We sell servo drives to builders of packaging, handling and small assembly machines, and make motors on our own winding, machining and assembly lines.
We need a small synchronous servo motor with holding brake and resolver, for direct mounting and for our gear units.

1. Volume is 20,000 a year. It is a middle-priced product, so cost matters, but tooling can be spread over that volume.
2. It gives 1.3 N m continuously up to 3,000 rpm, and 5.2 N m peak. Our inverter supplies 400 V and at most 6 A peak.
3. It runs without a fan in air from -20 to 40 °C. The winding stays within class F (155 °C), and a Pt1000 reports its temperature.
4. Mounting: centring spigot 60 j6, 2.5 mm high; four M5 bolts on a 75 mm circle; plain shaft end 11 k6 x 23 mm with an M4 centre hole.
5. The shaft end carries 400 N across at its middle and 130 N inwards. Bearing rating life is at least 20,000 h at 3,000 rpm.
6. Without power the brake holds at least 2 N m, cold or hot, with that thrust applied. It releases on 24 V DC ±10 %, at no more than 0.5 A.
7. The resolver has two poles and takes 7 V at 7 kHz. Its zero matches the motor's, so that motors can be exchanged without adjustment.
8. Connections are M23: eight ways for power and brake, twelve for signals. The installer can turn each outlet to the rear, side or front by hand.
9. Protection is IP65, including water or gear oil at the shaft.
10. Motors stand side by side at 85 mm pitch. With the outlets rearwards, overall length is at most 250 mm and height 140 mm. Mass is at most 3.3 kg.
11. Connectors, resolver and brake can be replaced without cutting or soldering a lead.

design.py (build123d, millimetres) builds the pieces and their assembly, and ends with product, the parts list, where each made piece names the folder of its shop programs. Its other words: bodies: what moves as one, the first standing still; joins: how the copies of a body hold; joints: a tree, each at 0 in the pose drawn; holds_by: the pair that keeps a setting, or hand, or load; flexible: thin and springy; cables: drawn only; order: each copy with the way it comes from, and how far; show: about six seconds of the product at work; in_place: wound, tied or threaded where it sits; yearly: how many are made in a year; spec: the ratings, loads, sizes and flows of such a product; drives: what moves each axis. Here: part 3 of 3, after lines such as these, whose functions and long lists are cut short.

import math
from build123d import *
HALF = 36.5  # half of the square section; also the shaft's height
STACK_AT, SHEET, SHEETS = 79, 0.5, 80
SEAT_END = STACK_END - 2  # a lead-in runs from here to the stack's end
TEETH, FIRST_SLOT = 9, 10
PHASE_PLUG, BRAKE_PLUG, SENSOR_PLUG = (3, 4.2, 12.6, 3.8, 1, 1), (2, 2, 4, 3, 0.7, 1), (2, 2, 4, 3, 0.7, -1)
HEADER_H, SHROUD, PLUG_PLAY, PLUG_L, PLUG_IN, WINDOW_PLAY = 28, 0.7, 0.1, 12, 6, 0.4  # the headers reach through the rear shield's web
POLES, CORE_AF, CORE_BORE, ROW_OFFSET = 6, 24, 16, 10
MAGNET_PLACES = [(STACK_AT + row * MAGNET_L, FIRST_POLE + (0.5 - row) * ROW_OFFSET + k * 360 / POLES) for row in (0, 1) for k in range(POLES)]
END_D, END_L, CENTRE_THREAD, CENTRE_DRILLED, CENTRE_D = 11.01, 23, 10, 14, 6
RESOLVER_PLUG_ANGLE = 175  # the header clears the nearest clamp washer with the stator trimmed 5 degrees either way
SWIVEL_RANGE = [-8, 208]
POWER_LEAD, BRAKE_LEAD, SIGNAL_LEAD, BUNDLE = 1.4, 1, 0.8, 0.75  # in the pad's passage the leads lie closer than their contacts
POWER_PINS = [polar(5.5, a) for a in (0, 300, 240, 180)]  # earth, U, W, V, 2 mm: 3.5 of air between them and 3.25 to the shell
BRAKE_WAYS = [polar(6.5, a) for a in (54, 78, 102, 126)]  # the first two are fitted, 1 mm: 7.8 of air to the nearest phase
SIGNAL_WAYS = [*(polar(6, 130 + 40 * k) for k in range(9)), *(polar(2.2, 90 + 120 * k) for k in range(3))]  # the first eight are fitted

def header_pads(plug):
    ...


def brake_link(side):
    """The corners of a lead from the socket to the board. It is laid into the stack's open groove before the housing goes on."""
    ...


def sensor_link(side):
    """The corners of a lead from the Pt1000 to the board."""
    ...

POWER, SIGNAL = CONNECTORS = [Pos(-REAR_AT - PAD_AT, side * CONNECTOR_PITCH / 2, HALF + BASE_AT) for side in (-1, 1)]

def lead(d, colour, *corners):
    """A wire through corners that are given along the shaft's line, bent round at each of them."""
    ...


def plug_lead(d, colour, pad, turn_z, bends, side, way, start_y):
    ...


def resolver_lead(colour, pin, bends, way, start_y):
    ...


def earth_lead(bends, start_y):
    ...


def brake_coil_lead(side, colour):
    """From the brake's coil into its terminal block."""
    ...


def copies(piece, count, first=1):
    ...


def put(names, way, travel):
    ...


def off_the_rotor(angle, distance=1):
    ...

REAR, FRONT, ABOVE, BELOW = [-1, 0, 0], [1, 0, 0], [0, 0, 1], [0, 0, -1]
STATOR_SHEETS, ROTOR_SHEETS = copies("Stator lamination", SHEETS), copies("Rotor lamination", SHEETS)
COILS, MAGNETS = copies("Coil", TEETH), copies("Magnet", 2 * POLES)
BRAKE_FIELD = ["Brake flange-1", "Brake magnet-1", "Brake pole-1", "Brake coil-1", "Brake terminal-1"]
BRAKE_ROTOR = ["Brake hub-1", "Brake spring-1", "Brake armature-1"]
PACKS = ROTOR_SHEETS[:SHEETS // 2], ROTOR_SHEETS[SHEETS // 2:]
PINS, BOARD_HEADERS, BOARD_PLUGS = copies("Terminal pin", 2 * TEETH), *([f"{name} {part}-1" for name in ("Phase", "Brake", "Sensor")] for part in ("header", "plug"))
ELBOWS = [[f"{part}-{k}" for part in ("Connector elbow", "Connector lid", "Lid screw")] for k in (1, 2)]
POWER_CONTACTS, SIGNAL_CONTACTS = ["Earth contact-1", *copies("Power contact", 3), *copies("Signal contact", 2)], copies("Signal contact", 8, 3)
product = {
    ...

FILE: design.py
    "joins": [
        *[[a, b, "glue"] for stack in (STATOR_SHEETS, *PACKS) for a, b in zip(stack, stack[1:])],  # baked bonding varnish
        *[[sheet, "Housing-1", "press"] for sheet in STATOR_SHEETS[:round((SEAT_END - STACK_AT) / SHEET)]],  # shrunk into the heated housing
        ["Stator pin-1", "Housing-1", "press"],  # flush, in retaining compound; the resin seals it from inside
        ["Dowel-1", "Front shield-1", "press"],
        *[[part, "Potting-1", "glue"] for part in (*copies("Slot paper", TEETH), *copies("Insulator", 2), *COILS, "Temperature sensor-1", "Wiring board-1", "Brake socket-1", "Housing-1")],
        *[[pin, "Insulator-2", "press"] for pin in PINS], ["Brake socket-1", "Insulator-1", "press"],
        *[[COILS[k // 2], pin, "solder"] for k, pin in enumerate(PINS)],  # a laser strips the enamel first
        *[[part, "Wiring board-1", "solder"] for part in (*PINS, *BOARD_HEADERS)],
        *[[plug, header, "snap"] for plug, header in zip((*BOARD_PLUGS, "Resolver plug-1"), (*BOARD_HEADERS, "Resolver header-1"))],
        # The packs' punched bores grip unevenly: their tabs carry the torque, and the reamed plates hold them
        *[[part, "Shaft-1", "press"] for part in (*ROTOR_SHEETS, *copies("Balance plate", 2), "Front bearing inner-1", "Rear bearing inner-1", "Tolerance ring-1")],
        ["Resolver rotor-1", "Tolerance ring-1", "press"],
        *[[magnet, ROTOR_SHEETS[SHEETS // 4 + k // POLES * SHEETS // 2], "glue"] for k, magnet in enumerate(MAGNETS)],  # glued to all sheets of its row
        *[[magnet, "Magnet band-1", "glue"] for magnet in MAGNETS],
        ["Shaft seal-1", "Front shield-1", "press"], ["Wave washer-1", "Rear shield-1", "press"], ["Shaft circlip-1", "Shaft-1", "snap"],
        ["Rating label-1", "Housing-1", "glue"], ["Warning sign-1", "Housing-1", "glue"], ["Braided sleeve-1", "Connector elbow-1", "glue"],
        *[[f"{a}-{k}", f"{b}-{k}", join] for k in (1, 2) for a, b, join in (
            ("Swivel sleeve", "Connector base", "press"), ("Locking ring", "Connector base", "snap"), ("Connector cap", "Connector elbow", "press"))],
        # Inserts and contacts latch on barbs that aren't drawn
        ["Power insert-1", "Connector elbow-1", "press"], ["Signal insert-1", "Connector elbow-2", "press"],
        *[[pin, "Power insert-1", "press"] for pin in POWER_CONTACTS],
        *[[pin, "Signal insert-1", "press"] for pin in SIGNAL_CONTACTS],
    ],
    "joints": [
        {"name": "shaft", "type": "hinge", "on": "frame", "moves": "rotor", "at": [0, 0, HALF], "axis": [1, 0, 0]},
        # The elbows are turned by hand when the motor is installed, each until it meets the other
        {"name": "power swivel", "type": "hinge", "on": "frame", "moves": "power elbow", "at": list(POWER.position), "axis": [0, 0, 1], "range": SWIVEL_RANGE,
         "holds_by": ["Swivel sleeve-1", "Connector elbow-1"]},
        {"name": "signal swivel", "type": "hinge", "on": "frame", "moves": "signal elbow", "at": list(SIGNAL.position), "axis": [0, 0, -1], "range": SWIVEL_RANGE,
         "holds_by": ["Swivel sleeve-2", "Connector elbow-2"]},
    ],
    # 654 turns a phase give 89 V per 1000 rpm and 17.8 ohm cold; hot, 1.3 N m at 0.97 A, and 5.4 N m at 5.1 A as the iron saturates. At 3000 rpm drag
    # raises the current to 1.06 A: 87 W in the copper and 25 W elsewhere, 0.55 K/W to 40 C air and 0.3 K/W from coil to housing give 128 C, in class F
    "drives": [{"joint": "shaft", "by": ["Coil-1", "Magnet-1"], "rated": 1.3, "peak": 5.2, "speed": 18000, "brake": True}],  # all nine coils and twelve magnets drive it
    # Rails, all from the inverter in its cabinet. It holds the fuses, limits the current, trips on the Pt1000, and its stop circuit slows the shaft,
    # drops the brake and removes torque. All leads are ETFE, 600 V, 155 C:
    #   U, V, W  400 V, 0.96 A, 5.1 A peak: three 0.5 mm2 leads from the 2 mm power contacts to the phase plug; its header and the board feed the nine coils in star
    #   earth    0.5 mm2 from the leading contact to the lug on the rear shield; that contact's spring earths the elbow
    #   brake    24 V DC, 0.3 A, from the brake output: red and blue 0.25 mm2 leads from the power connector's 1 mm contacts to the brake plug, and from the board,
    #            potted behind the stator, to the socket that the brake's terminal enters
    #   resolver 7 V 7 kHz, 70 mA excitation, sine and cosine inputs: six 0.14 mm2 leads from the signal connector to the resolver plug
    #   Pt1000   under 3 mA, from the temperature input: two 0.14 mm2 leads from the signal connector to the sensor plug, and from the board to the sensor
    "cables": [
        plug_lead(POWER_LEAD, "black", header_pads(PHASE_PLUG)[2], 173, [(25, 26, 169.5)], 1, POWER_PINS[1], 24),
        plug_lead(POWER_LEAD, "brown", header_pads(PHASE_PLUG)[0], 173, [(20, 7, 173), (21, 38, 170.5)], 1, POWER_PINS[3], 33),
        plug_lead(POWER_LEAD, "grey", header_pads(PHASE_PLUG)[1], 173, [(25, 44, 167)], 1, POWER_PINS[2], 30),
        earth_lead([(28, 310, 161.5), (29, 345, 160), (31, 5, 159), (26.5, 37, 159), (27, 46, 159)], 31),
        plug_lead(BRAKE_LEAD, "red", header_pads(BRAKE_PLUG)[0], 173, [(22, 0, 175.5), (23.5, 25, 166), (30, 48, 158)], 1, BRAKE_WAYS[0], 33),
        plug_lead(BRAKE_LEAD, "blue", header_pads(BRAKE_PLUG)[1], 174, [(29, 0, 171), (28, 47, 161.5), (29.5, 53, 160)], 1, BRAKE_WAYS[1], 33),
        resolver_lead("pink", 5, [(29.5, 125, 163.5)], SIGNAL_WAYS[3], 28),
        resolver_lead("grey", 4, [(24, 158, 167.5), (26, 132, 165)], SIGNAL_WAYS[4], 32),
        resolver_lead("red", 3, [(26, 166, 169), (28, 126, 163)], SIGNAL_WAYS[5], 33),
        resolver_lead("blue", 2, [(25.5, 169, 168), (28.5, 134, 162)], SIGNAL_WAYS[2], 29),
        resolver_lead("yellow", 1, [(25.5, 167, 166), (25, 141, 163), (33, 110, 158.5)], SIGNAL_WAYS[6], 33),
        resolver_lead("green", 0, [(24.5, 170, 165), (25.5, 147, 160.5)], SIGNAL_WAYS[1], 26),
        plug_lead(SIGNAL_LEAD, "white", header_pads(SENSOR_PLUG)[0], 173, [(24.5, 203, 172.5), (23, 184, 169.5), (22, 168, 167)], -1, SIGNAL_WAYS[7], 33),
        plug_lead(SIGNAL_LEAD, "white", header_pads(SENSOR_PLUG)[1], 174, [(23.5, 204, 173), (22.5, 171, 166), (26, 139, 160.5)], -1, SIGNAL_WAYS[0], 31),
        lead(BRAKE_LEAD, "red", *brake_link(-1)), lead(BRAKE_LEAD, "blue", *brake_link(1)), brake_coil_lead(-1, "red"), brake_coil_lead(1, "blue"),
        lead(SIGNAL_LEAD, "white", *sensor_link(-1)), lead(SIGNAL_LEAD, "white", *sensor_link(1)),
    ],
    "order": [
        # The dies stack their sheets on keyed mandrels, where they are baked into packs
        {"group": "stator", "steps": [
            {"put": STATOR_SHEETS[:1]}, *[put([sheet], REAR, 10) for sheet in STATOR_SHEETS[1:]],
            put(["Insulator-1"], FRONT, 15), put(["Insulator-2"], REAR, 15), put(copies("Slot paper", TEETH), REAR, 55), put(PINS, REAR, 10), {"put": COILS, "in_place": "wound"},
            put(["Temperature sensor-1"], REAR, 30), put(["Brake socket-1"], FRONT, 10), put(["Wiring board-1"], REAR, 10), put(BOARD_HEADERS, REAR, 10)]},
        {"group": "wound housing", "steps": [{"put": ["Housing-1"]}, put(["Stator pin-1"], BELOW, 10), put(["@stator"], REAR, 100), {"put": ["Potting-1"], "in_place": "poured"}]},
        *[{"group": name, "steps": [{"put": pack[:1]}, *[put([sheet], REAR, 10) for sheet in pack[1:]]]} for name, pack in zip(("front pack", "rear pack"), PACKS)],
        {"group": "rotor", "steps": [
            {"put": ["Shaft-1"]}, put(["Balance plate-1"], REAR, 100), put(["@front pack"], REAR, 95), put(["@rear pack"], REAR, 75), put(["Balance plate-2"], REAR, 55),
            *[put([magnet], off_the_rotor(angle), 15) for magnet, (_, angle) in zip(MAGNETS, MAGNET_PLACES)], {"put": ["Magnet band-1"], "in_place": "wound"},
            put(["Key-1"], ABOVE, 15), put(BRAKE_ROTOR, FRONT, 100), put(["Brake spacer-1"], FRONT, 85), put(["Shim-1"], FRONT, 55),
            put(["Rear bearing inner-1", "Rear bearing outer-1"], REAR, 40),
            # The bare shaft stands on the anvil for these; its tail ends proud of the resolver's rotor, and takes the ram later
            put(["Resolver spacer-1"], REAR, 35), put(["Tolerance ring-1"], REAR, 20), put(["Resolver rotor-1"], REAR, 25)]},
        {"put": ["Front shield-1"]}, put(["Dowel-1"], REAR, 20), put(["Front O-ring-1"], REAR, 10),
        put(["Front bearing outer-1", "Front bearing inner-1"], REAR, 30), put(BRAKE_FIELD, REAR, 20), put(copies("Brake screw", 3), REAR, 35),
        # A sleeve through the empty seal seat backs the inner ring while the rotor is pressed in
        put(["@rotor"], REAR, 80), put(["Shim-2"], FRONT, 40), put(["Shaft circlip-1"], FRONT, 40), put(["Shaft seal-1"], FRONT, 35),
        put(["@wound housing"], REAR, 140),
        {"group": "rear end", "steps": [{"put": ["Rear shield-1"]}, put(["Wave washer-1"], FRONT, 15), put(["Rear O-ring-1"], FRONT, 10)]},
        put(["@rear end"], REAR, 40), put(copies("Tie screw", 4), REAR, 155),
        put(["Resolver stator-1", "Resolver header-1"], REAR, 25),
        put(copies("Connector gasket", 2), ABOVE, 10), put(copies("Connector base", 2), ABOVE, 10), put(copies("Connector screw", 8), ABOVE, 20),
        put(copies("Locking ring", 2), ABOVE, 15), put(copies("Swivel sleeve", 2), ABOVE, 15),
        # Each elbow is wired aside: its leads, crimped at both ends, go in at the mouth plug first, and the insert follows them
        {"group": "power insert", "steps": [{"put": ["Power insert-1"]}, put(POWER_CONTACTS, FRONT, 30), put(["Earth spring-1"], [0, -1, 0], 8)]},
        {"group": "signal insert", "steps": [{"put": ["Signal insert-1"]}, put(SIGNAL_CONTACTS, FRONT, 30)]},
        {"group": "power harness", "steps": [{"put": ELBOWS[0]}, put(["Braided sleeve-1"], BELOW, 25), put(["@power insert"], REAR, 35), put(["Connector cap-1"], REAR, 20)]},

        {"group": "signal harness", "steps": [{"put": ELBOWS[1]}, put(["@signal insert"], REAR, 35), put(["Connector cap-2"], REAR, 20)]},
        # Plugs and lug drop through the pad, the elbows snap into their bases, and the plugs go in from the open rear
        put(["@power harness"], ABOVE, 20), put(["@signal harness"], ABOVE, 15),
        put(["Earth lug-1"], REAR, 20), put(["Lock washer-1"], REAR, 20), put(["Earth screw-1"], REAR, 25),
        put(BOARD_PLUGS, REAR, 25), {"put": ["Resolver plug-1"], "path": [off_the_rotor(RESOLVER_PLUG_ANGLE, PLUG_IN + 0.5), [-10, 0, 0]]},
        # Keys and pins bring the resolver within 5 degrees of its zero, header to the side. With the brake released and direct current from U to V,
        # a pin spanner turns its stator to the sine's null, and then it is clamped
        put(copies("Clamp washer", 3), REAR, 10), put(copies("Clamp screw", 3), REAR, 15),
        put(["Cover gasket-1"], REAR, 10), put(["Cover-1"], REAR, 10), put(copies("Cover screw", 4), REAR, 15), put(["Rating label-1", "Warning sign-1"], ABOVE, 10),
    ],
    "show": [{"move": {"power swivel": 90, "signal swivel": 90}, "seconds": 1}, {"move": {"shaft": 720}, "seconds": 1.5}, {"move": {"shaft": 540}, "seconds": 0.7},
             {"move": {"shaft": 630}, "seconds": 0.5}, {"move": {"shaft": 0}, "seconds": 1.5}, {"move": {"power swivel": 0, "signal swivel": 0}, "seconds": 1}],
    "spec": {"grams": 2900, "volts": 400, "watts": 410, "ip": 65, "size": [223, 73, 124], "mates": [["Front shield-1", "PCD 75"], ["Shaft-1", "M4"]],
             "loads": [{"joint": "shaft", "newton_metres": 5.2}, {"on": "Shaft-1", "newtons": 400, "way": [0, 0, -1], "at": [END_L / 2, 0, HALF]},
                       {"on": "Shaft-1", "newtons": 130, "way": REAR, "at": [END_L, 0, HALF]}]},
}
